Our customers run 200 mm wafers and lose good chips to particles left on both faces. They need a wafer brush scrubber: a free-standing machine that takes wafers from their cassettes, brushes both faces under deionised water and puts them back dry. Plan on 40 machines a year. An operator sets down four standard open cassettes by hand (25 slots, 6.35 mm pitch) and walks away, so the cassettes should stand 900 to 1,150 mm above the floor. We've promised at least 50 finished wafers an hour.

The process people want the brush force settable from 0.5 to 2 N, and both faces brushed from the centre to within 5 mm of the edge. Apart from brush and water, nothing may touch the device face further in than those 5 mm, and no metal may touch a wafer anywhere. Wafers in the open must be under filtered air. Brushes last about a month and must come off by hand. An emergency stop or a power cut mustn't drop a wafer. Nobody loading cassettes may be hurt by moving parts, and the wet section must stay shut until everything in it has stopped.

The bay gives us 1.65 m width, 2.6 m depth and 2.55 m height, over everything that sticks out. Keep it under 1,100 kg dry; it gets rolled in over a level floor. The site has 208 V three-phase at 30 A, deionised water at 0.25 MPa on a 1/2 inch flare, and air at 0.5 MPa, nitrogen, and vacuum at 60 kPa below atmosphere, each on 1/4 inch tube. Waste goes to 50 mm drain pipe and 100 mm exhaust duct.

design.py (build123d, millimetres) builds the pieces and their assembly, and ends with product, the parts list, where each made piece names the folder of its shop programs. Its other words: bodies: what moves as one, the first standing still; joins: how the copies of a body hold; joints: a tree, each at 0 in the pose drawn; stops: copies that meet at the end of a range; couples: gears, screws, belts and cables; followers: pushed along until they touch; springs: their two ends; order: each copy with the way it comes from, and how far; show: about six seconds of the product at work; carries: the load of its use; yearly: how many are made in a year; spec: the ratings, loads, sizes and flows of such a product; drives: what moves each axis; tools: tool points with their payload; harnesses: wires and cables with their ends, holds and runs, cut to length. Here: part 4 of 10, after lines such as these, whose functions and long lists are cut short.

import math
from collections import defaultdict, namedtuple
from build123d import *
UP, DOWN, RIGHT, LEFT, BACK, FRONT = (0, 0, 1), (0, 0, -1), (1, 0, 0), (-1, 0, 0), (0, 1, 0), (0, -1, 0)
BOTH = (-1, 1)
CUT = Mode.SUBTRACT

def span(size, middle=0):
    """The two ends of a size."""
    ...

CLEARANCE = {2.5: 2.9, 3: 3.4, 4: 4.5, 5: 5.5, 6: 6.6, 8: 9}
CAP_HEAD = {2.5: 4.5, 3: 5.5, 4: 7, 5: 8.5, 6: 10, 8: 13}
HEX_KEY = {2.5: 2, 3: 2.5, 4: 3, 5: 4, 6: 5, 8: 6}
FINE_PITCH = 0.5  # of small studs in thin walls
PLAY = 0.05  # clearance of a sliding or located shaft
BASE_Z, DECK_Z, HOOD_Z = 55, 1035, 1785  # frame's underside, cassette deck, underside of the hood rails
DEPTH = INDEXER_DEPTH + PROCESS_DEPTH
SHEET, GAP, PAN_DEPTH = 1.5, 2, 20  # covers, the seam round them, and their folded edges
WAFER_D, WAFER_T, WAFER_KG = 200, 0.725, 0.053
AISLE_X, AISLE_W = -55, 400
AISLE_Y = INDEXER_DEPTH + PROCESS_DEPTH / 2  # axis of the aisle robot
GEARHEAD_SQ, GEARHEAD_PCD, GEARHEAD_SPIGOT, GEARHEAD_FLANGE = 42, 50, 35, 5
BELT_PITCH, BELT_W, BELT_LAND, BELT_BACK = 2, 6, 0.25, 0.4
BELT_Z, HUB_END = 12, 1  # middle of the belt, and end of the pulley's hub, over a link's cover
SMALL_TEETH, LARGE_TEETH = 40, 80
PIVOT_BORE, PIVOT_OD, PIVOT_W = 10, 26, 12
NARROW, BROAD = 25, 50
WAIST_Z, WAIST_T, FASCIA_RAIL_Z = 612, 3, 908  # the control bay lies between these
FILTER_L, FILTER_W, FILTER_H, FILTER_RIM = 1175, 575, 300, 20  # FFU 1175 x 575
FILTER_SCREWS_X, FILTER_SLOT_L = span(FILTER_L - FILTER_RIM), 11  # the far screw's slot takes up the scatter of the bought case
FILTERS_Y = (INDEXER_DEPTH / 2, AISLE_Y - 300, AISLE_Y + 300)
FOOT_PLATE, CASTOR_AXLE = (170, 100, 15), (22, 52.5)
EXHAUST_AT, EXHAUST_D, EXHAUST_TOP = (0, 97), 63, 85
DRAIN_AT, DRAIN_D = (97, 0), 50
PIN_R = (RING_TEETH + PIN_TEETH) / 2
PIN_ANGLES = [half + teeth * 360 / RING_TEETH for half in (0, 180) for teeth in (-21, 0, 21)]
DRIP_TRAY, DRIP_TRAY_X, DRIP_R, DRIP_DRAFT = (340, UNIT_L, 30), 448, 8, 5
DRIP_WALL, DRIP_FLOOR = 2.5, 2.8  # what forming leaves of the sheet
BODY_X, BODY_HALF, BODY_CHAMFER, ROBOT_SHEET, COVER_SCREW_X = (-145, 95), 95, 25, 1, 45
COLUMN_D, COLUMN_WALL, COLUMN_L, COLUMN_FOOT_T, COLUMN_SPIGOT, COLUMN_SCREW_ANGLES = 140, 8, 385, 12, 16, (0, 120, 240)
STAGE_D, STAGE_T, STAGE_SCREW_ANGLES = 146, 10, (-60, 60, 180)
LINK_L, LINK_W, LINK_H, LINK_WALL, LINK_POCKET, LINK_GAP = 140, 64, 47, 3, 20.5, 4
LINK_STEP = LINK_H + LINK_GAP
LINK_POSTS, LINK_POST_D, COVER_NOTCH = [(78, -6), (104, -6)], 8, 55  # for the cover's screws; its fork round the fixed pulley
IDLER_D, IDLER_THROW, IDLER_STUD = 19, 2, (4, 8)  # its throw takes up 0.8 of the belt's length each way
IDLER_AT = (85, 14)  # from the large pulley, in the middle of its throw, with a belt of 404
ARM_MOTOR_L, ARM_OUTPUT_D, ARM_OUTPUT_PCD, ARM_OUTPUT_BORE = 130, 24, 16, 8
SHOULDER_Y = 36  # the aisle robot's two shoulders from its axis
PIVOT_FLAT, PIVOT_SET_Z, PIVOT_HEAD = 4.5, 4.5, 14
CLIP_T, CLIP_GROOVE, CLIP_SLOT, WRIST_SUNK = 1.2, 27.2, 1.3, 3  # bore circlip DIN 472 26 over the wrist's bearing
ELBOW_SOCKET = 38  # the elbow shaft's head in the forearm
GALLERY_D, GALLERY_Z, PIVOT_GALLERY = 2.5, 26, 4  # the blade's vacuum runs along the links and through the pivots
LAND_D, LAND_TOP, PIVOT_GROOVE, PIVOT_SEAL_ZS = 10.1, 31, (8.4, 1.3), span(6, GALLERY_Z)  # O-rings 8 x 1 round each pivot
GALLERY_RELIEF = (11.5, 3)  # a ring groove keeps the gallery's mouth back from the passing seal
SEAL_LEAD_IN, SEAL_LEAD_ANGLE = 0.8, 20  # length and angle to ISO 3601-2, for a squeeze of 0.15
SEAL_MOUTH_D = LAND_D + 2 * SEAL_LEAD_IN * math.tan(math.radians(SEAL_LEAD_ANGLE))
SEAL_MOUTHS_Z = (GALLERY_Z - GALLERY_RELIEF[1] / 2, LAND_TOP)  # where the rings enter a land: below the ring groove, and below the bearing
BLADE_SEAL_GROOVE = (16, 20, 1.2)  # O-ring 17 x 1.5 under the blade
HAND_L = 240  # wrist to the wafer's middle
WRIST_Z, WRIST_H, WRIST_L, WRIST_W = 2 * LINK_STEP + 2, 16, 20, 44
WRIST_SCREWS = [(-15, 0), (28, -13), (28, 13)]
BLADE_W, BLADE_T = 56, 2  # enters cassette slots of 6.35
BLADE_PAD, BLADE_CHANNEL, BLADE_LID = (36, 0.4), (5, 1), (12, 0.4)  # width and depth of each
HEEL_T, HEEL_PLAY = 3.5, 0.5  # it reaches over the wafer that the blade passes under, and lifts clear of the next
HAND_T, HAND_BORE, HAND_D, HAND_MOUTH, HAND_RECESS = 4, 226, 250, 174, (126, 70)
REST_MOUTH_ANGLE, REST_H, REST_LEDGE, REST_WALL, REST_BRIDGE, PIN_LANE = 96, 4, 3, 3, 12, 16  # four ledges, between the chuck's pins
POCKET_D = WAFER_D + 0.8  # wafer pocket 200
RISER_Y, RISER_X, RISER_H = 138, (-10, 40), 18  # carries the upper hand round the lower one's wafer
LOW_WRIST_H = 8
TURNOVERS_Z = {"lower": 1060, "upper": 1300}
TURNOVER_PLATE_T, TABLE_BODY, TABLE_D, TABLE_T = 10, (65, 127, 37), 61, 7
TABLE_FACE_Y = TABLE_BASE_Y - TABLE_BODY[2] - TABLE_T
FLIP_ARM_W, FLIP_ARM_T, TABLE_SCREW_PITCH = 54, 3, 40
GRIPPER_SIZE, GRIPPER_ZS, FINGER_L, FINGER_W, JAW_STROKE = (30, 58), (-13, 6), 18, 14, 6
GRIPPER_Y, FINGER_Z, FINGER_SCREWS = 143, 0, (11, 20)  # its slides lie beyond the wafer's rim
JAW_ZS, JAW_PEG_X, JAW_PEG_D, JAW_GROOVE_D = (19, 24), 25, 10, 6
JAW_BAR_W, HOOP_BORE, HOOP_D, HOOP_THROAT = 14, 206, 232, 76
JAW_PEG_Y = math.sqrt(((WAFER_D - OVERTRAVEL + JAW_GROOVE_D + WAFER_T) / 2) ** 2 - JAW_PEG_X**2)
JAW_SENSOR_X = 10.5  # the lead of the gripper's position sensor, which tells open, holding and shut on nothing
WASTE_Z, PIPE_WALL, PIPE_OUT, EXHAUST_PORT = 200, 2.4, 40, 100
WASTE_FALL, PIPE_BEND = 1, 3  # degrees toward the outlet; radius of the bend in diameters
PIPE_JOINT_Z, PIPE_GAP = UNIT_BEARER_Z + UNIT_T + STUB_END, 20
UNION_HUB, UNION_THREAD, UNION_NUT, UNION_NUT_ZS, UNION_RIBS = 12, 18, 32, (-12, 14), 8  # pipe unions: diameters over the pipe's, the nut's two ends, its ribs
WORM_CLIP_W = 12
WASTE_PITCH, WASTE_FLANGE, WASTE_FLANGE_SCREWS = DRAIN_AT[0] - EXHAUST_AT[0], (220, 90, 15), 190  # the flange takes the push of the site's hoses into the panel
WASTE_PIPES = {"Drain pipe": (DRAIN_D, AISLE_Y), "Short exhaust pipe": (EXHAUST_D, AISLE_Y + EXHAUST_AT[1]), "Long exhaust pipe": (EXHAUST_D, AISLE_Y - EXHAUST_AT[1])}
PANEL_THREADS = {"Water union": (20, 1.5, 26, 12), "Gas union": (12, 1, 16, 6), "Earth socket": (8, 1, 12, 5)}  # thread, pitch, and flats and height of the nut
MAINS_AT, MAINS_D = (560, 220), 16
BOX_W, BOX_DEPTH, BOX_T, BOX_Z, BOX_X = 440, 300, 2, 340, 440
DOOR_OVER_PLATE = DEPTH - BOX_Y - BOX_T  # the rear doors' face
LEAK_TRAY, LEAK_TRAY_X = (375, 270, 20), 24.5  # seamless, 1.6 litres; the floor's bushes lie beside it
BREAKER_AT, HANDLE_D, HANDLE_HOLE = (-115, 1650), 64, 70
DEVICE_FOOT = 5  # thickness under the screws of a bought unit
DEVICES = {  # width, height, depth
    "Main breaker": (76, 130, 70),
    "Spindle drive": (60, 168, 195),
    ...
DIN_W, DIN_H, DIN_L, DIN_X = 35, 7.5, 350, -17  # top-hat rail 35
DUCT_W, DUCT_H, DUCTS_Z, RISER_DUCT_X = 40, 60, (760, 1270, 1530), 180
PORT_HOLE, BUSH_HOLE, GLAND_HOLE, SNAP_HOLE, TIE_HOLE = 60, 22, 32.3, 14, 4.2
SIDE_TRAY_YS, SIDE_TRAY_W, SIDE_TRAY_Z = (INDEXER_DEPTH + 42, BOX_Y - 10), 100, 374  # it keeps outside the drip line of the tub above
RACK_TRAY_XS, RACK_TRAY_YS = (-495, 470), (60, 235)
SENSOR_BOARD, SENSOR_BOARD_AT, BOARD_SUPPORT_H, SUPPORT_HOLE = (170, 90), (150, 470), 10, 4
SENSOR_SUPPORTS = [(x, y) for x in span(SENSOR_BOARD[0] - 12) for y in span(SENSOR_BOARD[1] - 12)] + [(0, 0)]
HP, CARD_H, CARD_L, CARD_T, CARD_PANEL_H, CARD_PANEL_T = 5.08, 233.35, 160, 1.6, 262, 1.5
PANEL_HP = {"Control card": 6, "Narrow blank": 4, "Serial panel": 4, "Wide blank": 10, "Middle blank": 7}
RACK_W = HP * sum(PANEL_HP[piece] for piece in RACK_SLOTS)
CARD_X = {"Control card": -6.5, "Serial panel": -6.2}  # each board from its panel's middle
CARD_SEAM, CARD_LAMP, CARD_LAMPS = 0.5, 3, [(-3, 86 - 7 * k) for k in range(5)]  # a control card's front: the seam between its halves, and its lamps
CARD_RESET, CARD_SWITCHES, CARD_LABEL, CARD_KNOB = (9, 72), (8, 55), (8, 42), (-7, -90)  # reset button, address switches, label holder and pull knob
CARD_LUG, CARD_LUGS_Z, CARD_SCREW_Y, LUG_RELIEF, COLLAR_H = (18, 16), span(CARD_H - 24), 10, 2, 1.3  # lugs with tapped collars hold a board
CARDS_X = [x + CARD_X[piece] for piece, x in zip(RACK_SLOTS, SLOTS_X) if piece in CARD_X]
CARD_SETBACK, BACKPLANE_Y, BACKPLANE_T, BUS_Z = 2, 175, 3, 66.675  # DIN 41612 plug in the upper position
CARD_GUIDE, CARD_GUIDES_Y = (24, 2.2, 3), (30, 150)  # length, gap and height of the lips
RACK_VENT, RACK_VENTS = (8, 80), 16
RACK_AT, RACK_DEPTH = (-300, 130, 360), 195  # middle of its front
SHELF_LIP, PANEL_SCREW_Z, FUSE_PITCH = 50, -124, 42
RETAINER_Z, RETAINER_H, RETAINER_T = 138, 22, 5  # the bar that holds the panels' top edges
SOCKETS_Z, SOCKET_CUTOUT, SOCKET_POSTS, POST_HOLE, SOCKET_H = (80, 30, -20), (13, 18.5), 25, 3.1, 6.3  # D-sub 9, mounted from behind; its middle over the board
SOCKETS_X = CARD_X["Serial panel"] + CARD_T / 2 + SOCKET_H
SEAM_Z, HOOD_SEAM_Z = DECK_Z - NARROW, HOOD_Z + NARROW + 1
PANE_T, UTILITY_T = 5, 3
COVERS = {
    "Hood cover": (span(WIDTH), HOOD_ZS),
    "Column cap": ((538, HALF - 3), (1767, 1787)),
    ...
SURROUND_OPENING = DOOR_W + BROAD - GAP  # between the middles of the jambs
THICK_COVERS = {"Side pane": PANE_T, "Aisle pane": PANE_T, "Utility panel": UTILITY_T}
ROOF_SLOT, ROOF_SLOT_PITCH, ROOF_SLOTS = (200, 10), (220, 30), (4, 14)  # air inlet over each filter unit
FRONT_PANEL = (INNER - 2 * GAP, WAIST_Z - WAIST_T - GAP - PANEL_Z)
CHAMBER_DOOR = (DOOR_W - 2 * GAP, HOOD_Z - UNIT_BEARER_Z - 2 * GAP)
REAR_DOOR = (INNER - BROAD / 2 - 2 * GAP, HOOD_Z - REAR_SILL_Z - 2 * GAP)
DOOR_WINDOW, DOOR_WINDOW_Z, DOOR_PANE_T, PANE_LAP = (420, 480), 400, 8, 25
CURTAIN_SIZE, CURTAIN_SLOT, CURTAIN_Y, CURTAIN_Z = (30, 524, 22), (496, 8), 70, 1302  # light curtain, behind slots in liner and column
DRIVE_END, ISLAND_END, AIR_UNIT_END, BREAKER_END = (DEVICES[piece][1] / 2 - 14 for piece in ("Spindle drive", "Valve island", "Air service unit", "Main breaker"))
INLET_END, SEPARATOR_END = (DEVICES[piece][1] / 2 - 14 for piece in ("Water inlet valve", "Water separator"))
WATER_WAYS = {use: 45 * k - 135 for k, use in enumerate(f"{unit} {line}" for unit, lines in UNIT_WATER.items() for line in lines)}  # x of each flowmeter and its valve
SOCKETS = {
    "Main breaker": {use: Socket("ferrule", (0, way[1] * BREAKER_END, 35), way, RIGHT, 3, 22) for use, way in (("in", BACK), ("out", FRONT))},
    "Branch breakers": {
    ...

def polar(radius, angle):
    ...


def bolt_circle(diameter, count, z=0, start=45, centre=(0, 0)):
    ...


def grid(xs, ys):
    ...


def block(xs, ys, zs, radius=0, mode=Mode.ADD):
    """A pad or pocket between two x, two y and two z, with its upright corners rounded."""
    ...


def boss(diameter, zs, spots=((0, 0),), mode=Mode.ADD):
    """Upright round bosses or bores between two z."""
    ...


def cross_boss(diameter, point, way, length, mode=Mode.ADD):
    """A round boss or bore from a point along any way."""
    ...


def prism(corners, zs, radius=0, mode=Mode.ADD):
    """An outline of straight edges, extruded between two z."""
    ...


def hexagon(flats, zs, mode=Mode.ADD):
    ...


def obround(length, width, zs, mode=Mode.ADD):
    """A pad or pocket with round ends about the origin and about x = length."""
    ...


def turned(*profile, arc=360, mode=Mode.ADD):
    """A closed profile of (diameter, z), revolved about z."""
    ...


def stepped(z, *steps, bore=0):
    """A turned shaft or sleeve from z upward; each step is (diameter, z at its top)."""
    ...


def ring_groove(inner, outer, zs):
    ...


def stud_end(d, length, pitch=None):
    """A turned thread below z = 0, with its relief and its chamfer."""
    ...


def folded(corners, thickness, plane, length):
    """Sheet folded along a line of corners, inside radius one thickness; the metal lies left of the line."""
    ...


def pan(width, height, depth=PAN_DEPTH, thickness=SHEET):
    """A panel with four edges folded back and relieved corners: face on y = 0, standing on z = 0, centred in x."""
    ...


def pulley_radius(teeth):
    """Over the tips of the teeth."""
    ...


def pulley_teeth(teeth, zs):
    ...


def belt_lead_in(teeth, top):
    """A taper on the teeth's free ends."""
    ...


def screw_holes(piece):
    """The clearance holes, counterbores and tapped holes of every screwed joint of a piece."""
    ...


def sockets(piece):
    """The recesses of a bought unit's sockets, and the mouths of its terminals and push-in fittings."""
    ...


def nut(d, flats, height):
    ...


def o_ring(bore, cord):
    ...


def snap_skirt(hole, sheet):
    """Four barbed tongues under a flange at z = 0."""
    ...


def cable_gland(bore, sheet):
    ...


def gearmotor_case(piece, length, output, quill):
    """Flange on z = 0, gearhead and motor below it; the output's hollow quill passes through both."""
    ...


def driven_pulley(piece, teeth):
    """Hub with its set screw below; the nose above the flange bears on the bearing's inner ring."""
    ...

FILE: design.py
def make_column_foot():
    with BuildPart() as foot:
        stepped(0, (COLUMN_D, COLUMN_FOOT_T), (COLUMN_D - 2 * COLUMN_WALL - PLAY, COLUMN_FOOT_T + COLUMN_SPIGOT), bore=20)
        screw_holes("Column foot")
    return foot.part


def make_column():
    with BuildPart() as column:
        stepped(0, (COLUMN_D, COLUMN_L), bore=COLUMN_D - 2 * COLUMN_WALL)
        screw_holes("Column")
    return column.part


def stage(piece, shoulders):
    with BuildPart() as plate:
        boss(STAGE_D, (-STAGE_T, 0))
        boss(GEARHEAD_SPIGOT, (-STAGE_T, 4.5 - STAGE_T), shoulders, CUT)
        boss(ARM_OUTPUT_D + 2, (-STAGE_T, 0), shoulders, CUT)
        screw_holes(piece)
    return plate.part


def make_indexer_stage():
    return stage("Indexer stage", [(0, 0)])


def make_aisle_stage():
    return stage("Aisle stage", [(0, side * SHOULDER_Y) for side in BOTH])


# ---------------------------------------------------------------- Folding arms and hands


def make_arm_gearmotor():
    return gearmotor_case("Arm gearmotor", ARM_MOTOR_L, ARM_OUTPUT_D, ARM_OUTPUT_BORE + 4)


def make_arm_output():
    with BuildPart() as output:
        stepped(-ARM_MOTOR_L, (ARM_OUTPUT_BORE + 4, -29.9), (ARM_OUTPUT_D, STAGE_T + LINK_GAP), bore=ARM_OUTPUT_BORE)
        screw_holes("Arm output")
    return output.part


def make_shoulder_pulley():
    with BuildPart() as pulley:
        stepped(0, (49, LINK_GAP + BELT_Z - 5), (53, LINK_GAP + BELT_Z - 4))
        pulley_teeth(LARGE_TEETH, span(8, LINK_GAP + BELT_Z))
        belt_lead_in(LARGE_TEETH, LINK_GAP + BELT_Z + 4)
        boss(ARM_OUTPUT_D + 2, (0, LINK_H), mode=CUT)
        screw_holes("Shoulder pulley")
    return pulley.part


def make_elbow_pulley():
    with BuildPart() as pulley:
        stepped(0, (42, 3), (24, LINK_GAP + BELT_Z - 5), (27.5, LINK_GAP + BELT_Z - 4))
        pulley_teeth(SMALL_TEETH, span(8, LINK_GAP + BELT_Z))
        belt_lead_in(SMALL_TEETH, LINK_GAP + BELT_Z + 4)
        boss(16, (0, LINK_H), mode=CUT)
        screw_holes("Elbow pulley")
    return pulley.part


def make_large_pulley():
    return driven_pulley("Large pulley", LARGE_TEETH)


def belt_run(start, start_radius, end, end_radius):
    """The straight run between two wheels, anticlockwise; a wheel on the belt's back has a negative radius."""
    line = end - start
    outward = line.normalized().rotate(Axis.Z, -math.degrees(math.acos((start_radius - end_radius) / line.length)))
    return start + outward * start_radius, end + outward * end_radius


def make_link_belt():
    """Round the large pulley at the origin and the small one, with the idler on its back. Its teeth are left off"""
    with BuildPart() as loop:
        for grow, mode in ((BELT_LAND + BELT_BACK, Mode.ADD), (0, CUT)):
            idler = grow - BELT_LAND - BELT_BACK - IDLER_D / 2
            wheels = [(Vector(), pulley_radius(LARGE_TEETH) + grow), (Vector(LINK_L, 0), pulley_radius(SMALL_TEETH) + grow), (Vector(IDLER_AT), idler)]
            runs = [belt_run(*wheels[k], *wheels[(k + 1) % 3]) for k in range(3)]
            with BuildSketch():
                with BuildLine():
                    for before, run in zip([runs[-1], *runs], runs):
                        TangentArc(before[1], run[0], tangent=before[1] - before[0])
                        Line(*run)
                make_face()
            extrude(amount=BELT_W / 2, both=True, mode=mode)
    return loop.part


def make_belt_idler():
    """Its sleeve is turned by the hexagon until the belt is tight, and clamped by its own screw."""
    d, length = IDLER_STUD
    low, high = span(BELT_W + 2, LINK_POCKET - BELT_Z)
    with BuildPart() as idler:
        stepped(-length, (d, 0), (12, low))
        boss(IDLER_D, (low, high), [(IDLER_THROW, 0)])
        hexagon(10, (high, high + 3))
        boss(CAP_HEAD[d], (high, high + 3 + d))
        hexagon(HEX_KEY[d], (high + 5, high + 3 + d), CUT)
    return idler.part


def link_shell(sunk, vacuum, beside_idler):
    """Open below for its belt, ribbed along its middle; at the far end the bearing's seat, sunk so deep, and the land for the seals."""
    pivot = [(LINK_L, 0)]
    obround(LINK_L, LINK_W, (0, LINK_H))
    obround(LINK_L, LINK_W - 2 * LINK_WALL, (0, LINK_POCKET), CUT)
    for xs, rib in (((22, LINK_L - 26), -11), (beside_idler, 6)):
        block(xs, (rib, math.copysign(LINK_W / 2 - LINK_WALL - 1, rib)), (0, LINK_H - LINK_WALL), 8, CUT)
    boss(LINK_POST_D, (0, LINK_POCKET), LINK_POSTS)
    boss(PIVOT_OD, (LINK_H - PIVOT_W - sunk, LINK_H), pivot, CUT)
    boss(PIVOT_OD - 4, (LAND_TOP, LINK_H), pivot, CUT)
    boss(LAND_D, (0, LINK_H), pivot, CUT)
    if vacuum:
        boss(GALLERY_RELIEF[0], span(GALLERY_RELIEF[1], GALLERY_Z), pivot, CUT)
        with Locations(*[(LINK_L, 0, z - SEAL_LEAD_IN / 2) for z in SEAL_MOUTHS_Z]):
            Cone(LAND_D / 2, SEAL_MOUTH_D / 2, SEAL_LEAD_IN, mode=CUT)
    cross_boss(5, (LINK_L + LINK_W / 2, 0, PIVOT_SET_Z), LEFT, 2 * LINK_WALL, CUT)  # for the pulley's set screw


def upper_link(piece, vacuum=False):
    with BuildPart() as link:
        link_shell(0, vacuum, (22, IDLER_AT[0] - 11))
        boss(ARM_OUTPUT_D, (0, LINK_POCKET))
        screw_holes(piece)
    return link.part


def forearm(piece, vacuum=False):
    low, high = LINK_H - WRIST_SUNK, LINK_H - WRIST_SUNK + CLIP_SLOT
    with BuildPart() as link:
        link_shell(WRIST_SUNK, vacuum, (LINK_L - IDLER_AT[0] + 11, LINK_L - 26))
        boss(CLIP_GROOVE, (low, high), [(LINK_L, 0)], CUT)
        boss(PIVOT_HEAD, (0, ELBOW_SOCKET), mode=CUT)
        screw_holes(piece)
    return link.part


def make_upper_link():
    return upper_link("Upper link")


def make_vacuum_link():
    return upper_link("Vacuum link", vacuum=True)


def make_forearm():
    return forearm("Forearm")


def make_vacuum_forearm():
    return forearm("Vacuum forearm", vacuum=True)


def make_wrist_circlip():
    outer = CLIP_GROOVE / 2
    with BuildPart() as clip:
        with BuildSketch():
            Circle(outer)
            with Locations((0, -0.5)):
                Circle(outer - 2.3, mode=CUT)
            with Locations(*grid(span(9), [3 - outer])):
                Circle(2.3)
                Circle(1, mode=CUT)
            Circle(outer, mode=Mode.INTERSECT)
            Rectangle(5.3, CLIP_GROOVE, align=(Align.CENTER, Align.MAX), mode=CUT)
        extrude(amount=CLIP_T)
    return clip.part


def make_pivot_seal():
    """Stretched into its groove."""
    return o_ring((PIVOT_GROOVE[0] + LAND_D) / 2 - 1, 1)


def make_blade_seal():
    return o_ring(17, 1.5)


def make_hose_barb():
    with BuildPart() as barb:
        stepped(-3, (3, 0), (4.5, 3), bore=1.8)
        hexagon(5, (0, 2))
        boss(1.8, (0, 2), mode=CUT)
    return barb.part


def make_link_cover():
    with BuildPart() as cover:
        obround(LINK_L, LINK_W, (-ROBOT_SHEET, 0))
        boss(COVER_NOTCH, (-ROBOT_SHEET, 0), mode=CUT)
        block((-LINK_W, 0), span(LINK_W), (-ROBOT_SHEET, 0), mode=CUT)
        screw_holes("Link cover")
    return cover.part


def pivot_shaft(sunk, top):
    """From its link's underside: pulley, seals, bearing, then the head that is pressed into the next member."""
    shoulder, (root, width) = LINK_H - sunk, PIVOT_GROOVE
    stem, journal, head = PIVOT_BORE - PLAY, PIVOT_BORE + 0.01, PIVOT_HEAD + 0.05
    lower = [(0, HUB_END), (stem - 1, HUB_END), (stem, HUB_END + 0.5), (stem, shoulder - PIVOT_W - 1), (journal, shoulder - PIVOT_W), (journal, shoulder)]
    turned(*lower, (head, shoulder), (head, top - 1), (head - 1, top), (0, top))
    for z in PIVOT_SEAL_ZS:
        ring_groove(root, head, span(width, z))
    pivot_port(root, GALLERY_Z)
    boss(PIVOT_GALLERY, (GALLERY_Z - GALLERY_D, top), mode=CUT)
    block((PIVOT_FLAT, PIVOT_BORE), span(PIVOT_BORE), (0, 2 * PIVOT_SET_Z), mode=CUT)


def pivot_port(root, z):
    """A groove all round, and a cross hole from it to the bore."""
    ring_groove(root, PIVOT_OD, span(GALLERY_D, z))
    cross_boss(2, (-PIVOT_HEAD, 0, z), RIGHT, 2 * PIVOT_HEAD, CUT)


def make_elbow_shaft():
    with BuildPart() as shaft:
        pivot_shaft(0, LINK_STEP + ELBOW_SOCKET)
        pivot_port(PIVOT_HEAD - 2, LINK_STEP + GALLERY_Z)
    return shaft.part


def make_wrist_shaft():
    with BuildPart() as shaft:
        pivot_shaft(WRIST_SUNK, WRIST_Z + LOW_WRIST_H - LINK_STEP - LINK_GAP)
    return shaft.part


def make_wrist_block():
    *diameters, depth = BLADE_SEAL_GROOVE
    with BuildPart() as wrist:
        obround(WRIST_L, WRIST_W, (0, WRIST_H))
        boss(PIVOT_HEAD, (0, LOW_WRIST_H), mode=CUT)
        boss(BLADE_CHANNEL[0], (0, WRIST_H), mode=CUT)
        ring_groove(*diameters, (WRIST_H - depth, WRIST_H))
        screw_holes("Wrist block")
    return wrist.part


def make_wrist_outrigger():
    """The upper hand's wrist: it reaches sideways under the lower hand, and rises past it."""
    side, half = RISER_Y - SHOULDER_Y + 6, WRIST_W / 2
    outline = [(-half, -half), (half, -half), (RISER_X[1], side - 30), (RISER_X[1], side), (RISER_X[0], side), (-half, half)]
    with BuildPart() as wrist:
        prism(outline, (0, WRIST_H + HAND_T + RISER_H), 4)
        block(span(HAND_D), (-WRIST_W, side - 12), (LOW_WRIST_H, HAND_D), mode=CUT)
        boss(PIVOT_HEAD, (0, LOW_WRIST_H), mode=CUT)
        screw_holes("Wrist outrigger")
    return wrist.part

def blade(stock):
    """A channel under a cemented lid leads from the wrist to the suction pad. stock: what is ground off each side."""
    low, high = -stock, BLADE_T + stock
    with BuildPart() as part:
        obround(HAND_L, BLADE_W, (low, high))
        boss(BLADE_PAD[0], (BLADE_T - BLADE_PAD[1], high), [(HAND_L, 0)], CUT)
        for width, depth in (BLADE_CHANNEL, BLADE_LID):
            obround(HAND_L, width, (low, depth), CUT)
        boss(2 * BLADE_LID[0], (low, BLADE_LID[1]), mode=CUT)
        boss(3, (low, high), [(HAND_L, 0)], CUT)
        boss(CLEARANCE[3], (low, high), WRIST_SCREWS, CUT)
    return part.part


def make_blade():
    return blade(0)


def make_blade_lid():
    width, thickness = BLADE_LID
    with BuildPart() as lid:
        obround(HAND_L, width - 0.4, (0, thickness))
        boss(2 * width - 0.4, (0, thickness))
        boss(BLADE_CHANNEL[0], (0, thickness), mode=CUT)
    return lid.part


def make_blade_heel():
    """As the blade enters the cassette, this hollow end pushes a wafer that has slid out back to its seat."""
    with BuildPart() as heel:
        block((-WRIST_L, HAND_L), span(WRIST_W), (0, HEEL_T), 4)
        boss(WAFER_D + 2 * HEEL_PLAY, (0, HEEL_T), [(HAND_L, 0)], CUT)
        screw_holes("Blade heel")
    return heel.part


def ring_hand(piece, root):
    """An open ring about the wafer's middle, with a recess for the turnover's jaw."""
    with BuildPart() as hand:
        with BuildSketch() as plan:
            Circle(HAND_D / 2)
            Polygon(*root, align=None)
            Circle(HAND_BORE / 2, mode=CUT)
            Rectangle(HAND_D, HAND_MOUTH, align=(Align.MIN, Align.CENTER), mode=CUT)
            Rectangle(*HAND_RECESS, align=(Align.MAX, Align.CENTER), mode=CUT)
            fillet(plan.vertices(), 3.5)
        extrude(amount=HAND_T)
        screw_holes(piece)
    return hand.part


def make_lower_hand():
    (near, far), heel = span(WRIST_W, -SHOULDER_Y), -HAND_L - WRIST_W / 2
    return ring_hand("Lower hand", [(heel, near), (-170, near), (-85, -88), (-85, 88), (-150, 40), (-180, far), (heel, far)])


def make_upper_hand():
    rear, front = (x - HAND_L for x in RISER_X)
    return ring_hand("Upper hand", [(rear, RISER_Y + 6), (rear, 100), (-150, -40), (-85, -88), (-60, 105), (front, RISER_Y + 6)])


def make_wafer_rest():
    """A horseshoe on the hand's ring: a ledge under the wafer's rim and a wall with a lead-in, broken where the chuck's pins pass."""
    ledge, top = POCKET_D - 2 * REST_LEDGE, REST_H + REST_WALL
    pin_x, pin_y = polar(PIN_R, PIN_ANGLES[2])
    with BuildPart() as rest:
        with BuildSketch() as plan:
            Circle(HAND_D / 2 - 0.5)
            Rectangle(HAND_RECESS[0] + REST_BRIDGE, HAND_RECESS[1] + 2 * REST_BRIDGE, align=(Align.MAX, Align.CENTER))
            Circle(HAND_RECESS[1], mode=CUT)
            Polygon((0, 0), *[polar(HAND_D, angle) for angle in span(REST_MOUTH_ANGLE)], align=None, mode=CUT)
            Rectangle(*HAND_RECESS, align=(Align.MAX, Align.CENTER), mode=CUT)
            fillet(plan.vertices().filter_by_position(Axis.X, -HAND_D, -ledge / 2), 3.5)
            with Locations((0, pin_y), (0, -pin_y)):
                SlotCenterToCenter(2 * pin_x, PIN_LANE, mode=CUT)
        extrude(plan.sketch, top)
        turned((0, 0), (ledge, 0), (ledge, REST_H), (POCKET_D, REST_H), (POCKET_D, top - REST_WALL / 2), (POCKET_D + REST_WALL, top), (0, top), mode=CUT)
        screw_holes("Wafer rest")
    return rest.part


# ---------------------------------------------------------------- Turnover units


def make_turnover_plate():
    low, high = TURNOVERS_Z.values()
    with BuildPart() as plate:
        block((-40, BROAD / 2 - AISLE_X), span(high - low + 150), (0, TURNOVER_PLATE_T), 5)
        screw_holes("Turnover plate")
    return plate.part


def make_rotary_actuator():
    width, length, height = TABLE_BODY
    with BuildPart() as body:
        block(span(width), span(length), (0, height), 3)
        for x in span(30):
            cross_boss(10, (x, length / 2, height / 2), BACK, 24)  # shock absorbers
        boss(40.1, (8, height), mode=CUT)
        screw_holes("Rotary actuator")
        sockets("Rotary actuator")
    return body.part


def make_rotary_table():
    with BuildPart() as table:
        stepped(8.05, (40, TABLE_BODY[2] + 0.5), (TABLE_D, TABLE_BODY[2] + TABLE_T), bore=2.5)
        sockets("Rotary table")
        screw_holes("Rotary table")
    return table.part


def make_flip_arm():
    inside = TABLE_FACE_Y - FLIP_ARM_T
    with BuildPart() as arm:
        corners = [(inside, 14), (inside, GRIPPER_ZS[0]), (GRIPPER_Y - GRIPPER_SIZE[1] / 2, GRIPPER_ZS[0])]
        folded(corners, FLIP_ARM_T, Plane.YZ.offset(-FLIP_ARM_W / 2), FLIP_ARM_W)
        with BuildSketch(Plane.XZ.offset(-inside)) as window, Locations((JAW_SENSOR_X / 2, 0)):
            RectangleRounded(JAW_SENSOR_X + 7, 11, 2)  # for the gripper's air tube and sensor lead
        extrude(window.sketch, -FLIP_ARM_T, mode=CUT)
        screw_holes("Flip arm")
    return arm.part


def make_gripper():
    with BuildPart() as body:
        block(*map(span, GRIPPER_SIZE), GRIPPER_ZS, 2)
        block(span(FINGER_W + PLAY), span(2 * (FINGER_L + JAW_STROKE) + 1), (FINGER_Z, GRIPPER_ZS[1]), mode=CUT)
        block(span(FINGER_W + 1), span(1), GRIPPER_ZS)
        screw_holes("Gripper")
        sockets("Gripper")
    return body.part


def make_gripper_finger():
    with BuildPart() as finger:
        block(span(FINGER_W), (JAW_STROKE + 0.5, JAW_STROKE + FINGER_L + 0.5), (FINGER_Z, JAW_ZS[0]))
        screw_holes("Gripper finger")
    return finger.part


def make_jaw():
    """On the near finger; it holds the wafer's rear edge."""
    stem, bar, (near, far), root = FINGER_W / 2, JAW_PEG_X + JAW_BAR_W / 2, span(JAW_BAR_W, JAW_PEG_Y), GRIPPER_Y - JAW_STROKE - 1
    with BuildPart() as jaw:
        prism([(-bar, near), (bar, near), (bar, far), (stem, far), (stem, root), (-stem, root), (-stem, far), (-bar, far)], JAW_ZS, 4.5)
        screw_holes("Jaw")
    return jaw.part


def make_jaw_hoop():
    """On the far finger; it reaches round the wafer, outside its rim, to the front edge."""
    root = GRIPPER_Y + JAW_STROKE + 1
    with BuildPart() as hoop:
        with BuildSketch() as plan:
            Circle(HOOP_D / 2)
            Rectangle(HOOP_THROAT + 2 * JAW_BAR_W, root + FINGER_L, align=(Align.CENTER, Align.MIN))
            with BuildSketch(mode=CUT):
                Circle(HOOP_BORE / 2)
                Rectangle(HOOP_BORE, 2 * JAW_PEG_Y - JAW_BAR_W, mode=Mode.INTERSECT)
                Rectangle(HOOP_THROAT, root, align=(Align.CENTER, Align.MIN))
            fillet(plan.vertices().filter_by(lambda corner: abs(corner.Y) > 1), 4.5)
        extrude(Pos(Z=JAW_ZS[0]) * plan.sketch, JAW_ZS[1] - JAW_ZS[0])
        screw_holes("Jaw hoop")
    return hoop.part


def make_jaw_peg():
    """Its V groove takes the wafer's rim."""
    groove, root = JAW_ZS[0], JAW_GROOVE_D + 0.5
    with BuildPart() as peg:
        stud_end(5, 4, FINE_PITCH)
        boss(JAW_PEG_D, (0, groove + 3))
        turned((JAW_PEG_D, groove - 2), *[(root, z) for z in span(0.5, groove)], (JAW_PEG_D, groove + 2), mode=CUT)
    return peg.part


# ---------------------------------------------------------------- Waste lines and supplies


def drip_tray_form(size, inset, bottom, top):
    """What lies within a face of the tray, so far in from its sides."""
    width, length, height = size
    lean = math.tan(math.radians(DRIP_DRAFT))
    with BuildPart() as form:
        for z in (bottom, top):
            within = inset + (height - z) * lean
            with BuildSketch(Plane.XY.offset(z)):
                RectangleRounded(width - 2 * within, length - 2 * within, 3 * DRIP_R - within)
        loft(ruled=True)
        fillet(form.edges().group_by(Axis.Z)[0], DRIP_R - inset)
    return form.part


def formed_tray(size):
    with BuildPart() as tray:
        add(drip_tray_form(size, 0, 0, size[2]))
        add(drip_tray_form(size, DRIP_WALL, DRIP_FLOOR, size[2]), mode=CUT)
    return tray.part


def make_drip_tray():
    return formed_tray(DRIP_TRAY)


def make_leak_tray():
    return formed_tray(LEAK_TRAY)


def waste_legs(diameter, y):
    """The bend's radius and both straight lengths of a pipe that comes down at y and falls to the utility panel."""
    fall, radius = math.radians(WASTE_FALL), PIPE_BEND * diameter
    corner_z, tangent = WASTE_Z + (DEPTH - y) * math.tan(fall), radius * math.tan(math.pi / 4 - fall / 2)
    return radius, PIPE_JOINT_Z - PIPE_GAP - corner_z - tangent, (DEPTH - y) / math.cos(fall) + PIPE_OUT - tangent


def waste_pipe(diameter, y):
    """From its upper end down, then rearward."""
    radius, down, along = waste_legs(diameter, y)
    with BuildPart() as pipe:
        with BuildLine(Plane.YZ) as path:
            Line((0, 0), (0, -down))
            bend = CenterArc((radius, -down), radius, 180, 90 - WASTE_FALL)
            Line(bend @ 1, bend @ 1 + (bend % 1) * along)
        with BuildSketch():
            Circle(diameter / 2)
            Circle(diameter / 2 - PIPE_WALL, mode=CUT)
        sweep(path=path.wire())
    return pipe.part


def make_drain_pipe():
    return waste_pipe(*WASTE_PIPES["Drain pipe"])


def make_short_exhaust_pipe():
    return waste_pipe(*WASTE_PIPES["Short exhaust pipe"])


def make_long_exhaust_pipe():
    return waste_pipe(*WASTE_PIPES["Long exhaust pipe"])


def make_waste_flange():
    """Welded round a tub's drain and exhaust pipes, whose fall its bores allow for."""
    length, width, thickness = WASTE_FLANGE
    with BuildPart() as flange:
        block(span(length), span(width), (0, thickness), 10)
        for diameter, x in zip((DRAIN_D, EXHAUST_D), span(WASTE_PITCH)):
            boss(diameter + 0.5, (0, thickness), [(x, 0)], CUT)
        screw_holes("Waste flange")
    return flange.part


def worm_clip(diameter, z):
    """A band with its screw housing toward +y."""
    stepped(z - WORM_CLIP_W / 2, (diameter + 1.6, z + WORM_CLIP_W / 2), bore=diameter - 1)
    cross_boss(8, (-10, diameter / 2 + 3.5, z), RIGHT, 20)


def pipe_union(diameter):
    """From the stub's end: a threaded bush above, which passes the unit plate's hole; nut and loose end below. Both have solvent sockets."""
    socket, (low, high) = diameter / 2 + 6, UNION_NUT_ZS
    with BuildPart() as union:
        steps = (diameter + UNION_HUB, low), (diameter + UNION_NUT, high), (diameter + UNION_THREAD, high + 6), (diameter + UNION_HUB, socket)
        stepped(-PIPE_GAP - socket, *steps, bore=diameter - 2 * PIPE_WALL)
        boss(5, UNION_NUT_ZS, bolt_circle(diameter + UNION_NUT - 1, UNION_RIBS))
        for zs in ((0, socket), (-PIPE_GAP - socket, -PIPE_GAP)):
            boss(diameter + 2 * PLAY, zs, mode=CUT)
    return union.part


def make_drain_union():
    return pipe_union(DRAIN_D)


def make_exhaust_union():
    return pipe_union(EXHAUST_D)


def make_exhaust_adapter():
    bore, socket = EXHAUST_D, PIPE_OUT - 2 * UTILITY_T
    with BuildPart() as adapter:
        outside = [(bore + 6, 0), (bore + 6, socket), (EXHAUST_PORT, socket + 20), (EXHAUST_PORT, socket + 60)]
        turned(*outside, *[(diameter - 6, z) for diameter, z in reversed(outside)])
        worm_clip(bore + 6, socket / 2)
    return adapter.part


def bulkhead_union(piece, bore):
    thread, _, flats, _ = PANEL_THREADS[piece]
    with BuildPart() as union:
        stepped(-30, (thread, 32))
        hexagon(flats, (0, 8))
        hexagon(flats, (16, 32))
        boss(bore, (-30, 32), mode=CUT)
    return union.part


def make_water_union():
    return bulkhead_union("Water union", 8)


def make_gas_union():
    return bulkhead_union("Gas union", 4.8)


def panel_nut(piece):
    thread, _, flats, height = PANEL_THREADS[piece]
    return nut(thread, flats, height)


def make_water_union_nut():
    return panel_nut("Water union")


def make_gas_union_nut():
    return panel_nut("Gas union")


def make_mains_gland():
    return cable_gland(MAINS_D, UTILITY_T)


def make_earth_stud():
    with BuildPart() as stud:
        stepped(0, (14, 8), (6, 20))
        hexagon(10, (9.5, 14.5))
    return stud.part


# ---------------------------------------------------------------- Fluid box and electrical box


def service_box(piece):
    """Back plate with two walls, open toward -y."""
    half = BOX_W / 2
    with BuildPart() as box:
        folded([(-half, -BOX_DEPTH), (-half, 0), (half, 0), (half, -BOX_DEPTH)], BOX_T, Plane.XY, HOOD_Z - BOX_Z)
        screw_holes(piece)
    return box.part


def make_fluid_box():
    return service_box("Fluid box")


def make_electrical_box():
    return service_box("Electrical box")


def box_end(piece):
    with BuildPart() as end:
        pan(BOX_W, BOX_DEPTH)
        screw_holes(piece)
    return end.part


def make_box_tray():
    return box_end("Box tray")


def make_box_floor():
    return box_end("Box floor")


def make_box_lid():
    return box_end("Box lid")


def device_body(piece, face=0):
    """A bought unit's outline on its mounting face, z = 0, less what stands out in front."""
    width, height, depth = DEVICES[piece]
    block(span(width), span(height), (0, DEVICE_FOOT))
    block(span(width), span(height - 28), (0, depth - face))
    screw_holes(piece)
    return width, height, (depth - face, depth)


def make_main_breaker():
    """Its rotary drive is extended to the door's face."""
    with BuildPart() as breaker:
        *_, front = device_body("Main breaker", 12)
        block(span(60), span(70), front, 4)
        stepped(front[1], (24, DOOR_OVER_PLATE - 20), (HANDLE_D, DOOR_OVER_PLATE))
        for d, depths in ((10.1, (0, 15)), (16.1, (9.95, 15.05))):
            boss(d, [DOOR_OVER_PLATE - depth for depth in depths], mode=CUT)
        sockets("Main breaker")
    return breaker.part


def make_breaker_handle():
    face = DOOR_OVER_PLATE
    with BuildPart() as handle:
        stepped(face - 15, (16, face - 10), (10, face + PLAY), (44, face + 6))
        block(span(HANDLE_D - 6), span(12), (face + PLAY, face + 22), 5)
        cross_boss(8, (18, -6, face + 13), BACK, 12, CUT)  # for a padlock
    return handle.part


def amplifier(piece):
    with BuildPart() as case:
        width, height, front = device_body(piece, 4)
        block(span(width - 16), span(30, height / 2 - 44), front, 3)  # display and keys
        sockets(piece)
    return case.part


def make_spindle_drive():
    return amplifier("Spindle drive")


def make_robot_amplifier():
    return amplifier("Robot amplifier")


def make_jet_generator():
    return amplifier("Jet generator")


def make_earth_bar():
    with BuildPart() as bar:
        device_body("Earth bar")
        sockets("Earth bar")
    return bar.part


def make_braking_resistor():
    with BuildPart() as resistor:
        device_body("Braking resistor")
    return resistor.part


def duct(piece, length):
    block(span(length), span(DUCT_W), (0, DUCT_H))
    block(span(length), span(DUCT_W - 3), (SHEET, DUCT_H), mode=CUT)
    with Locations((0, 0, DUCT_H)), GridLocations(25, 0, length // 25 - 1, 1):
        Box(12, DUCT_W, 90, mode=CUT)
    screw_holes(piece)


def make_wire_duct():
    with BuildPart() as part:
        duct("Wire duct", DIN_L)
    return part.part


def make_riser_duct():
    """Its fingers are broken out where the three ducts meet it."""
    with BuildPart() as part:
        duct("Riser duct", DUCTS_Z[-1] - DUCTS_Z[0] + DUCT_W)
        for z in DUCTS_Z:
            block(span(DUCT_W + 20, z - (DUCTS_Z[0] + DUCTS_Z[-1]) / 2), (0, DUCT_W), (SHEET, DUCT_H), mode=CUT)
    return part.part


def make_water_inlet_valve():
    with BuildPart() as valve:
        *_, (body, top) = device_body("Water inlet valve", 65)
        stepped(body, (56, top - 20), (24, top))  # air actuator, and the knob that locks it shut
        sockets("Water inlet valve")
    return valve.part


def make_water_separator():
    with BuildPart() as separator:
        width, _, front = device_body("Water separator", 45)
        block(span(width), (35, SEPARATOR_END), front)
        for d, bottom in ((40, -55), (10, -SEPARATOR_END)):  # bowl and drain cock
            cross_boss(d, (0, bottom, 37), BACK, 35 - bottom)
        sockets("Water separator")
    return separator.part


def make_water_regulator():
    with BuildPart() as regulator:
        *_, front = device_body("Water regulator", 25)
        boss(40, front)
        sockets("Water regulator")
    return regulator.part


def make_water_filter():
    with BuildPart() as capsule:
        width, height, front = device_body("Water filter", 85)
        cross_boss(width - 4, (0, 20 - height / 2, front[1] - width / 2), BACK, height - 40)
        sockets("Water filter")
    return capsule.part


def make_flowmeter_bank():
    with BuildPart() as bank:
        _, height, front = device_body("Flowmeter bank", 25)
        for use, x in WATER_WAYS.items():
            block(span(24, x), span(height - 40), front, 6)
            if use.endswith("jet"):
                block(span(36, x), span(16), front)  # its flow switch
        sockets("Flowmeter bank")
    return bank.part


def make_water_valve_bank():
    with BuildPart() as bank:
        *_, front = device_body("Water valve bank", 50)
        boss(30, front, grid(WATER_WAYS.values(), [0]))
        sockets("Water valve bank")
    return bank.part


def make_air_service_unit():
    with BuildPart() as unit:
        width, _, front = device_body("Air service unit", 20)
        boss(42, front, [(x, 25) for x in span(width / 2)])
        sockets("Air service unit")
    return unit.part


def make_valve_island():
    with BuildPart() as island:
        _, height, front = device_body("Valve island", 30)
        with Locations((0, 0, sum(front) / 2)), GridLocations(16, 0, 20, 1):
            Box(14, height - 32, front[1] - front[0])
        for x in span(120):
            block(span(30, x), (ISLAND_END, height / 2), (0, 30), 2)  # vacuum switches of blade and chuck
        sockets("Valve island")
    return island.part


def make_leak_sensor():
    """It lies in its tray, to be lifted and wiped."""
    with BuildPart() as sensor:
        boss(32, (0, 12))
    return sensor.part


def make_device_rail():
    edge, web = DIN_W / 2, 13.5
    with BuildPart() as rail:
        side = [(web, 0), (web, DIN_H - 1), (edge, DIN_H - 1), (edge, DIN_H), (web - 1, DIN_H), (web - 1, 1)]
        with BuildSketch(Plane.YZ):
            Polygon(*side, *[(-y, z) for y, z in reversed(side)], align=None)
        extrude(amount=DIN_L / 2, both=True)
        screw_holes("Device rail")
    return rail.part


def rail_device(piece):
    """It clips over the rail's two lips."""
    width, height, depth = DEVICES[piece]
    with BuildPart() as device:
        block(span(width), span(height), (DIN_H, 0.75 * depth))
        block(span(width), span(0.55 * height), (DIN_H, depth))
        block(span(width), span(DIN_W + 3), (DIN_H - 2.5, DIN_H))
        block(span(width), span(DIN_W), (DIN_H - 1, DIN_H), mode=CUT)
        block(span(width), span(DIN_W - 1), (0, DIN_H), mode=CUT)
        sockets(piece)
    return device.part


def make_contactor():
    return rail_device("Contactor")


def make_safety_relay():
    return rail_device("Safety relay")


def make_fan_relay():
    return rail_device("Fan relay")


def make_branch_breakers():
    return rail_device("Branch breakers")


def make_power_supply():
    return rail_device("Power supply")


def make_stepper_driver():
    return rail_device("Stepper driver")


def make_terminal_strip():
    return rail_device("Terminal strip")


def make_side_tray():
    """Its flange lies on the jambs, at x = 0."""
    with BuildPart() as tray:
        folded([(-SIDE_TRAY_W, 30), (-SIDE_TRAY_W, 0), (0, 0), (0, 50)], SHEET, Plane.XZ.offset(-SIDE_TRAY_YS[1]), SIDE_TRAY_YS[1] - SIDE_TRAY_YS[0])
        screw_holes("Side tray")
    return tray.part


def make_rack_tray():
    front, rear = RACK_TRAY_YS
    with BuildPart() as tray:
        folded([(front, 0), (rear, 0), (rear, 30)], BOX_T, Plane.YZ.offset(RACK_TRAY_XS[0]), RACK_TRAY_XS[1] - RACK_TRAY_XS[0])
        screw_holes("Rack tray")
    return tray.part


def make_sensor_board():
    with BuildPart() as board:
        block(*map(span, SENSOR_BOARD), (0, CARD_T))
        boss(SUPPORT_HOLE, (0, CARD_T), SENSOR_SUPPORTS, CUT)
    return board.part


def make_board_support():
    with BuildPart() as support:
        top = BOARD_SUPPORT_H + CARD_T
        barb, neck = SUPPORT_HOLE + 0.6, SUPPORT_HOLE - 0.1
        turned((0, -SHEET - 4), (2.5, -SHEET - 4), (barb, -SHEET), (neck, -SHEET), (neck, top), (barb, top), (2.5, top + 4), (0, top + 4))
        boss(7, (0, BOARD_SUPPORT_H))
        for zs in ((-SHEET - 4, 0), (BOARD_SUPPORT_H, top + 4)):
            block(span(1.2), span(barb), zs, mode=CUT)
    return support.part


# ---------------------------------------------------------------- Card rack


def make_rack_shell():
    half, top, back = RACK_W / 2, CARD_H / 2 + SHELF_LIP, RACK_DEPTH - SHEET
    foot = BASE_Z + 5 - RACK_AT[2]
    with BuildPart() as shell:
        folded([(-half, 0), (-half, back), (half, back), (half, 0)], SHEET, Plane.XY.offset(foot), top - foot)
        with BuildSketch(Plane.YZ):
            Polygon((0, foot), (back - 30, foot), (back - 30, -top - 35), (0, -top), align=None)
        extrude(amount=RACK_W, both=True, mode=CUT)
        screw_holes("Rack shell")
    return shell.part


def rack_shelf(piece, side):
    """Lips downward; the cards slide between lanced guides, and air rises through the slots."""
    length, gap, height = CARD_GUIDE
    with BuildPart() as shelf:
        folded([(BACKPLANE_Y, -15), (BACKPLANE_Y, 0), (0, 0), (0, -SHELF_LIP)], SHEET, Plane.YZ.offset(-RACK_W / 2), RACK_W)
        with Locations((0, BACKPLANE_Y / 2, 0)), GridLocations(4 * HP, 0, RACK_VENTS, 1):
            Box(*RACK_VENT, 2 * SHEET, mode=CUT)
        for x, y in grid(CARDS_X, CARD_GUIDES_Y):
            block(span(gap + 2 * SHEET + 2 * height, side * x), span(length, y), (-SHEET, 0), mode=CUT)
            block(span(gap + 2 * SHEET, side * x), span(length, y), (-SHEET, height))
            block(span(gap, side * x), span(length, y), (0, height), mode=CUT)
        screw_holes(piece)
    return shelf.part


def make_lower_rack_shelf():
    return rack_shelf("Lower rack shelf", 1)


def make_upper_rack_shelf():
    return rack_shelf("Upper rack shelf", -1)


def make_backplane():
    with BuildPart() as board:
        block(span(RACK_W - 4), (-166, CARD_PANEL_H / 2), (0, BACKPLANE_T))
        for x in CARDS_X:
            block(span(10.5, x + 3.5), span(94, BUS_Z), (0, BACKPLANE_T + 5.5))  # bus socket
        for socket in SOCKETS["Backplane"].values():
            block(span(16, socket.at[0]), span(12, socket.at[1]), (0, socket.at[2]))
        sockets("Backplane")
        screw_holes("Backplane")
    return board.part


def make_panel_retainer():
    """A rebated bar over the top edges of all the panels."""
    with BuildPart() as bar:
        block(span(RACK_W), span(RETAINER_H), (0, RETAINER_T))
        block(span(RACK_W), (-RETAINER_H, CARD_PANEL_H / 2 + 0.5 - RETAINER_Z), (0, CARD_PANEL_T), mode=CUT)
        screw_holes("Panel retainer")
    return bar.part


def panel_face(piece):
    """A card's front panel, whose back lies on y = 0."""
    block(span(PANEL_HP[piece] * HP - 0.4), (-CARD_PANEL_T, 0), span(CARD_PANEL_H))


def blank_panel(piece):
    with BuildPart() as panel:
        panel_face(piece)
        screw_holes(piece)
    return panel.part


def make_narrow_blank():
    return blank_panel("Narrow blank")


def make_middle_blank():
    return blank_panel("Middle blank")


def make_wide_blank():
    return blank_panel("Wide blank")


def make_control_card():
    with BuildPart() as card:
        block(span(CARD_T, CARD_X["Control card"]), (0, CARD_L), span(CARD_H))
        block(span(10.5, CARD_X["Control card"] + 3.5), (CARD_L - 5, BACKPLANE_Y - 5.5), span(88, BUS_Z))  # bus plug
        for socket in SOCKETS["Control card"].values():
            cross_boss(12, socket.at, BACK, 18)
        panel_face("Control card")
        face = -CARD_PANEL_T
        block(span(CARD_SEAM), (face, face + CARD_SEAM), (PANEL_SCREW_Z + 6, CARD_PANEL_H / 2), mode=CUT)
        for (x, z), diameter, height in [*((lamp, CARD_LAMP, 1.5) for lamp in CARD_LAMPS), (CARD_RESET, 5, 3), (CARD_KNOB, 11, 8)]:
            cross_boss(diameter, (x, face, z), FRONT, height)
        block(span(9, CARD_SWITCHES[0]), (face, face + 1), span(4, CARD_SWITCHES[1]), mode=CUT)
        block(span(10, CARD_LABEL[0]), (face - 3, face), span(16, CARD_LABEL[1]))
        screw_holes("Control card")
        sockets("Control card")
    return card.part


def make_serial_panel():
    """Two lugs on its left edge are folded back for the board."""
    (width, depth), outside = CARD_LUG, CARD_X["Serial panel"] - CARD_T / 2 - CARD_PANEL_T
    root = outside + 2 * CARD_PANEL_T + 0.5
    with BuildPart() as panel:
        panel_face("Serial panel")
        for z in CARD_LUGS_Z:
            block((-RACK_W, root), (-CARD_PANEL_T, 0), span(width + 2 * LUG_RELIEF, z), mode=CUT)
            folded([(outside, depth), (outside, -CARD_PANEL_T), (root, -CARD_PANEL_T)], CARD_PANEL_T, Plane.XY.offset(z - width / 2), width)
            cross_boss(3 + CARD_PANEL_T, (outside, CARD_SCREW_Y, z), LEFT, COLLAR_H)
        for z in SOCKETS_Z:
            block(span(SOCKET_CUTOUT[0], SOCKETS_X), (-CARD_PANEL_T, 0), span(SOCKET_CUTOUT[1], z), mode=CUT)
            for post in span(SOCKET_POSTS, z):
                cross_boss(POST_HOLE, (SOCKETS_X, 0, post), FRONT, CARD_PANEL_T, CUT)
        screw_holes("Serial panel")
    return panel.part


def make_serial_board():
    with BuildPart() as board:
        block((0, CARD_L), span(CARD_H), (0, CARD_T))
        boss(2.85, (0, CARD_T), grid([CARD_L - 2.76], span(88.9, BUS_Z)), CUT)  # DIN 41612
        screw_holes("Serial board")
    return board.part


def make_thumb_screw():
    with BuildPart() as screw:
        stepped(-5, (3, 0), (12, 5))
    return screw.part


def make_fuse_holder():
    with BuildPart() as holder:
        stepped(-32, (10, 0), (21, 2), (16, 12))
        add(snap_skirt(SNAP_HOLE, SHEET))
    return holder.part


# ---------------------------------------------------------------- Covers, panels and doors


def cover_sheet(piece):
    """A cover's blank with its holes, about its own middle; z points outward."""
    xs, zs = COVERS[piece]
    block(span(xs[1] - xs[0]), span(zs[1] - zs[0]), (0, THICK_COVERS.get(piece, SHEET)), 2)
    screw_holes(piece)


def flat_cover(piece):
    with BuildPart() as cover:
        cover_sheet(piece)
    return cover.part


def lower_partition(piece, side):
    """Notched over a foot plate."""
    with BuildPart() as cover:
        cover_sheet(piece)
        corner = cover.part.bounding_box().max
        block(span(2 * FOOT_PLATE[0], side * corner.X), span(2 * NARROW + 2, -corner.Y), (0, SHEET), mode=CUT)
    return cover.part


def roof(piece, filters):
    with BuildPart() as cover:
        cover_sheet(piece)
        with BuildSketch(), Locations(*[(0, y) for y in filters]), GridLocations(*ROOF_SLOT_PITCH, *ROOF_SLOTS):
            SlotOverall(*ROOF_SLOT)
        extrude(amount=SHEET, mode=CUT)
    return cover.part


def filter_deck(piece, filters):
    with BuildPart() as deck:
        cover_sheet(piece)
        for y in filters:
            block(span(FILTER_L - 2 * FILTER_RIM), span(FILTER_W - 2 * FILTER_RIM, y), (0, SHEET), 5, CUT)
        with BuildSketch() as slots, Locations(*grid(FILTER_SCREWS_X[1:], filters)):
            SlotOverall(FILTER_SLOT_L, CLEARANCE[6])
        extrude(slots.sketch, SHEET, mode=CUT)
    return deck.part


def make_hood_cover():
    return flat_cover("Hood cover")


def make_column_cap():
    return flat_cover("Column cap")


def make_left_lower_cover():
    return flat_cover("Left lower cover")


def make_right_lower_cover():
    return flat_cover("Right lower cover")


def make_left_middle_cover():
    return flat_cover("Left middle cover")


def make_side_pane():
    return flat_cover("Side pane")


def make_right_middle_cover():
    return flat_cover("Right middle cover")


def make_indexer_hood_side():
    return flat_cover("Indexer hood side")


def make_door_surround():
    low, high = COVERS["Door surround"][1]
    with BuildPart() as cover:
        cover_sheet("Door surround")
        block(span(SURROUND_OPENING), (low - high, HOOD_SEAM_Z - (low + high) / 2), (0, SHEET), 5, CUT)
    return cover.part


def make_rear_hood_cover():
    return flat_cover("Rear hood cover")


def make_utility_panel():
    return flat_cover("Utility panel")


def make_pit_wall():
    return flat_cover("Pit wall")


def make_opening_liner():
    y, z = (sum(ends) / 2 for ends in COVERS["Opening liner"])
    with BuildPart() as liner:
        cover_sheet("Opening liner")
        with BuildSketch() as slot, Locations((CURTAIN_Y - y, CURTAIN_Z - z)):
            SlotOverall(*CURTAIN_SLOT, rotation=90)
        extrude(slot.sketch, SHEET, mode=CUT)
    return liner.part


def make_left_lower_partition():
    return lower_partition("Left lower partition", -1)


def make_left_upper_partition():
    return flat_cover("Left upper partition")


def make_right_lower_partition():
    return lower_partition("Right lower partition", 1)


def make_right_middle_partition():
    return flat_cover("Right middle partition")


def make_right_upper_partition():
    return flat_cover("Right upper partition")


def make_aisle_wall():
    return flat_cover("Aisle wall")


def make_aisle_pane():
    return flat_cover("Aisle pane")


def make_indexer_roof():
    return roof("Indexer roof", [0])


def make_process_roof():
    return roof("Process roof", [y - AISLE_Y for y in FILTERS_Y[1:]])


def make_indexer_filter_deck():
    return filter_deck("Indexer filter deck", [0])


def make_process_filter_deck():
    return filter_deck("Process filter deck", [y - AISLE_Y for y in FILTERS_Y[1:]])


def make_filter_unit():
    case_h = FILTER_H - 30
    with BuildPart() as unit:
        block(span(FILTER_L), span(FILTER_W), (0, case_h))
        block(span(FILTER_L - 2 * FILTER_RIM), span(FILTER_W - 2 * FILTER_RIM), (0, 5), mode=CUT)  # face of the filter pack
        block(span(FILTER_L - 4), span(FILTER_W - 4), (75, case_h - 2), mode=CUT)  # plenum
        boss(380, (case_h, FILTER_H))
        boss(360, (case_h - 2, FILTER_H), mode=CUT)
        boss(320, (75, case_h - 20))  # impeller
        block(span(120, 400), span(90), (case_h, FILTER_H))  # terminal box
        for y in span(FILTER_W - 100):
            block(span(8, 400), span(24, y), (case_h, case_h + 6))  # tie bridge
            block(span(8, 400), span(12, y), (case_h, case_h + 4), mode=CUT)
        screw_holes("Filter unit")
        sockets("Filter unit")
    return unit.part


def make_front_panel():
    with BuildPart() as panel:
        pan(*FRONT_PANEL, NARROW - WAIST_T)
        screw_holes("Front panel")
    return panel.part


def make_service_cover():
    return flat_cover("Service cover")


def make_chamber_door():
    with BuildPart() as door:
        pan(*CHAMBER_DOOR)
        with BuildSketch(Plane.XZ), Locations((0, DOOR_WINDOW_Z)):
            RectangleRounded(*DOOR_WINDOW, 20)
        extrude(amount=-SHEET, mode=CUT)
        screw_holes("Chamber door")
    return door.part


def make_door_pane():
    with BuildPart() as pane:
        block(*[span(side + 2 * PANE_LAP) for side in DOOR_WINDOW], (0, DOOR_PANE_T), 10)
    return pane.part


def make_fluid_door():
    with BuildPart() as door:
        pan(*REAR_DOOR)
        screw_holes("Fluid door")
    return door.part
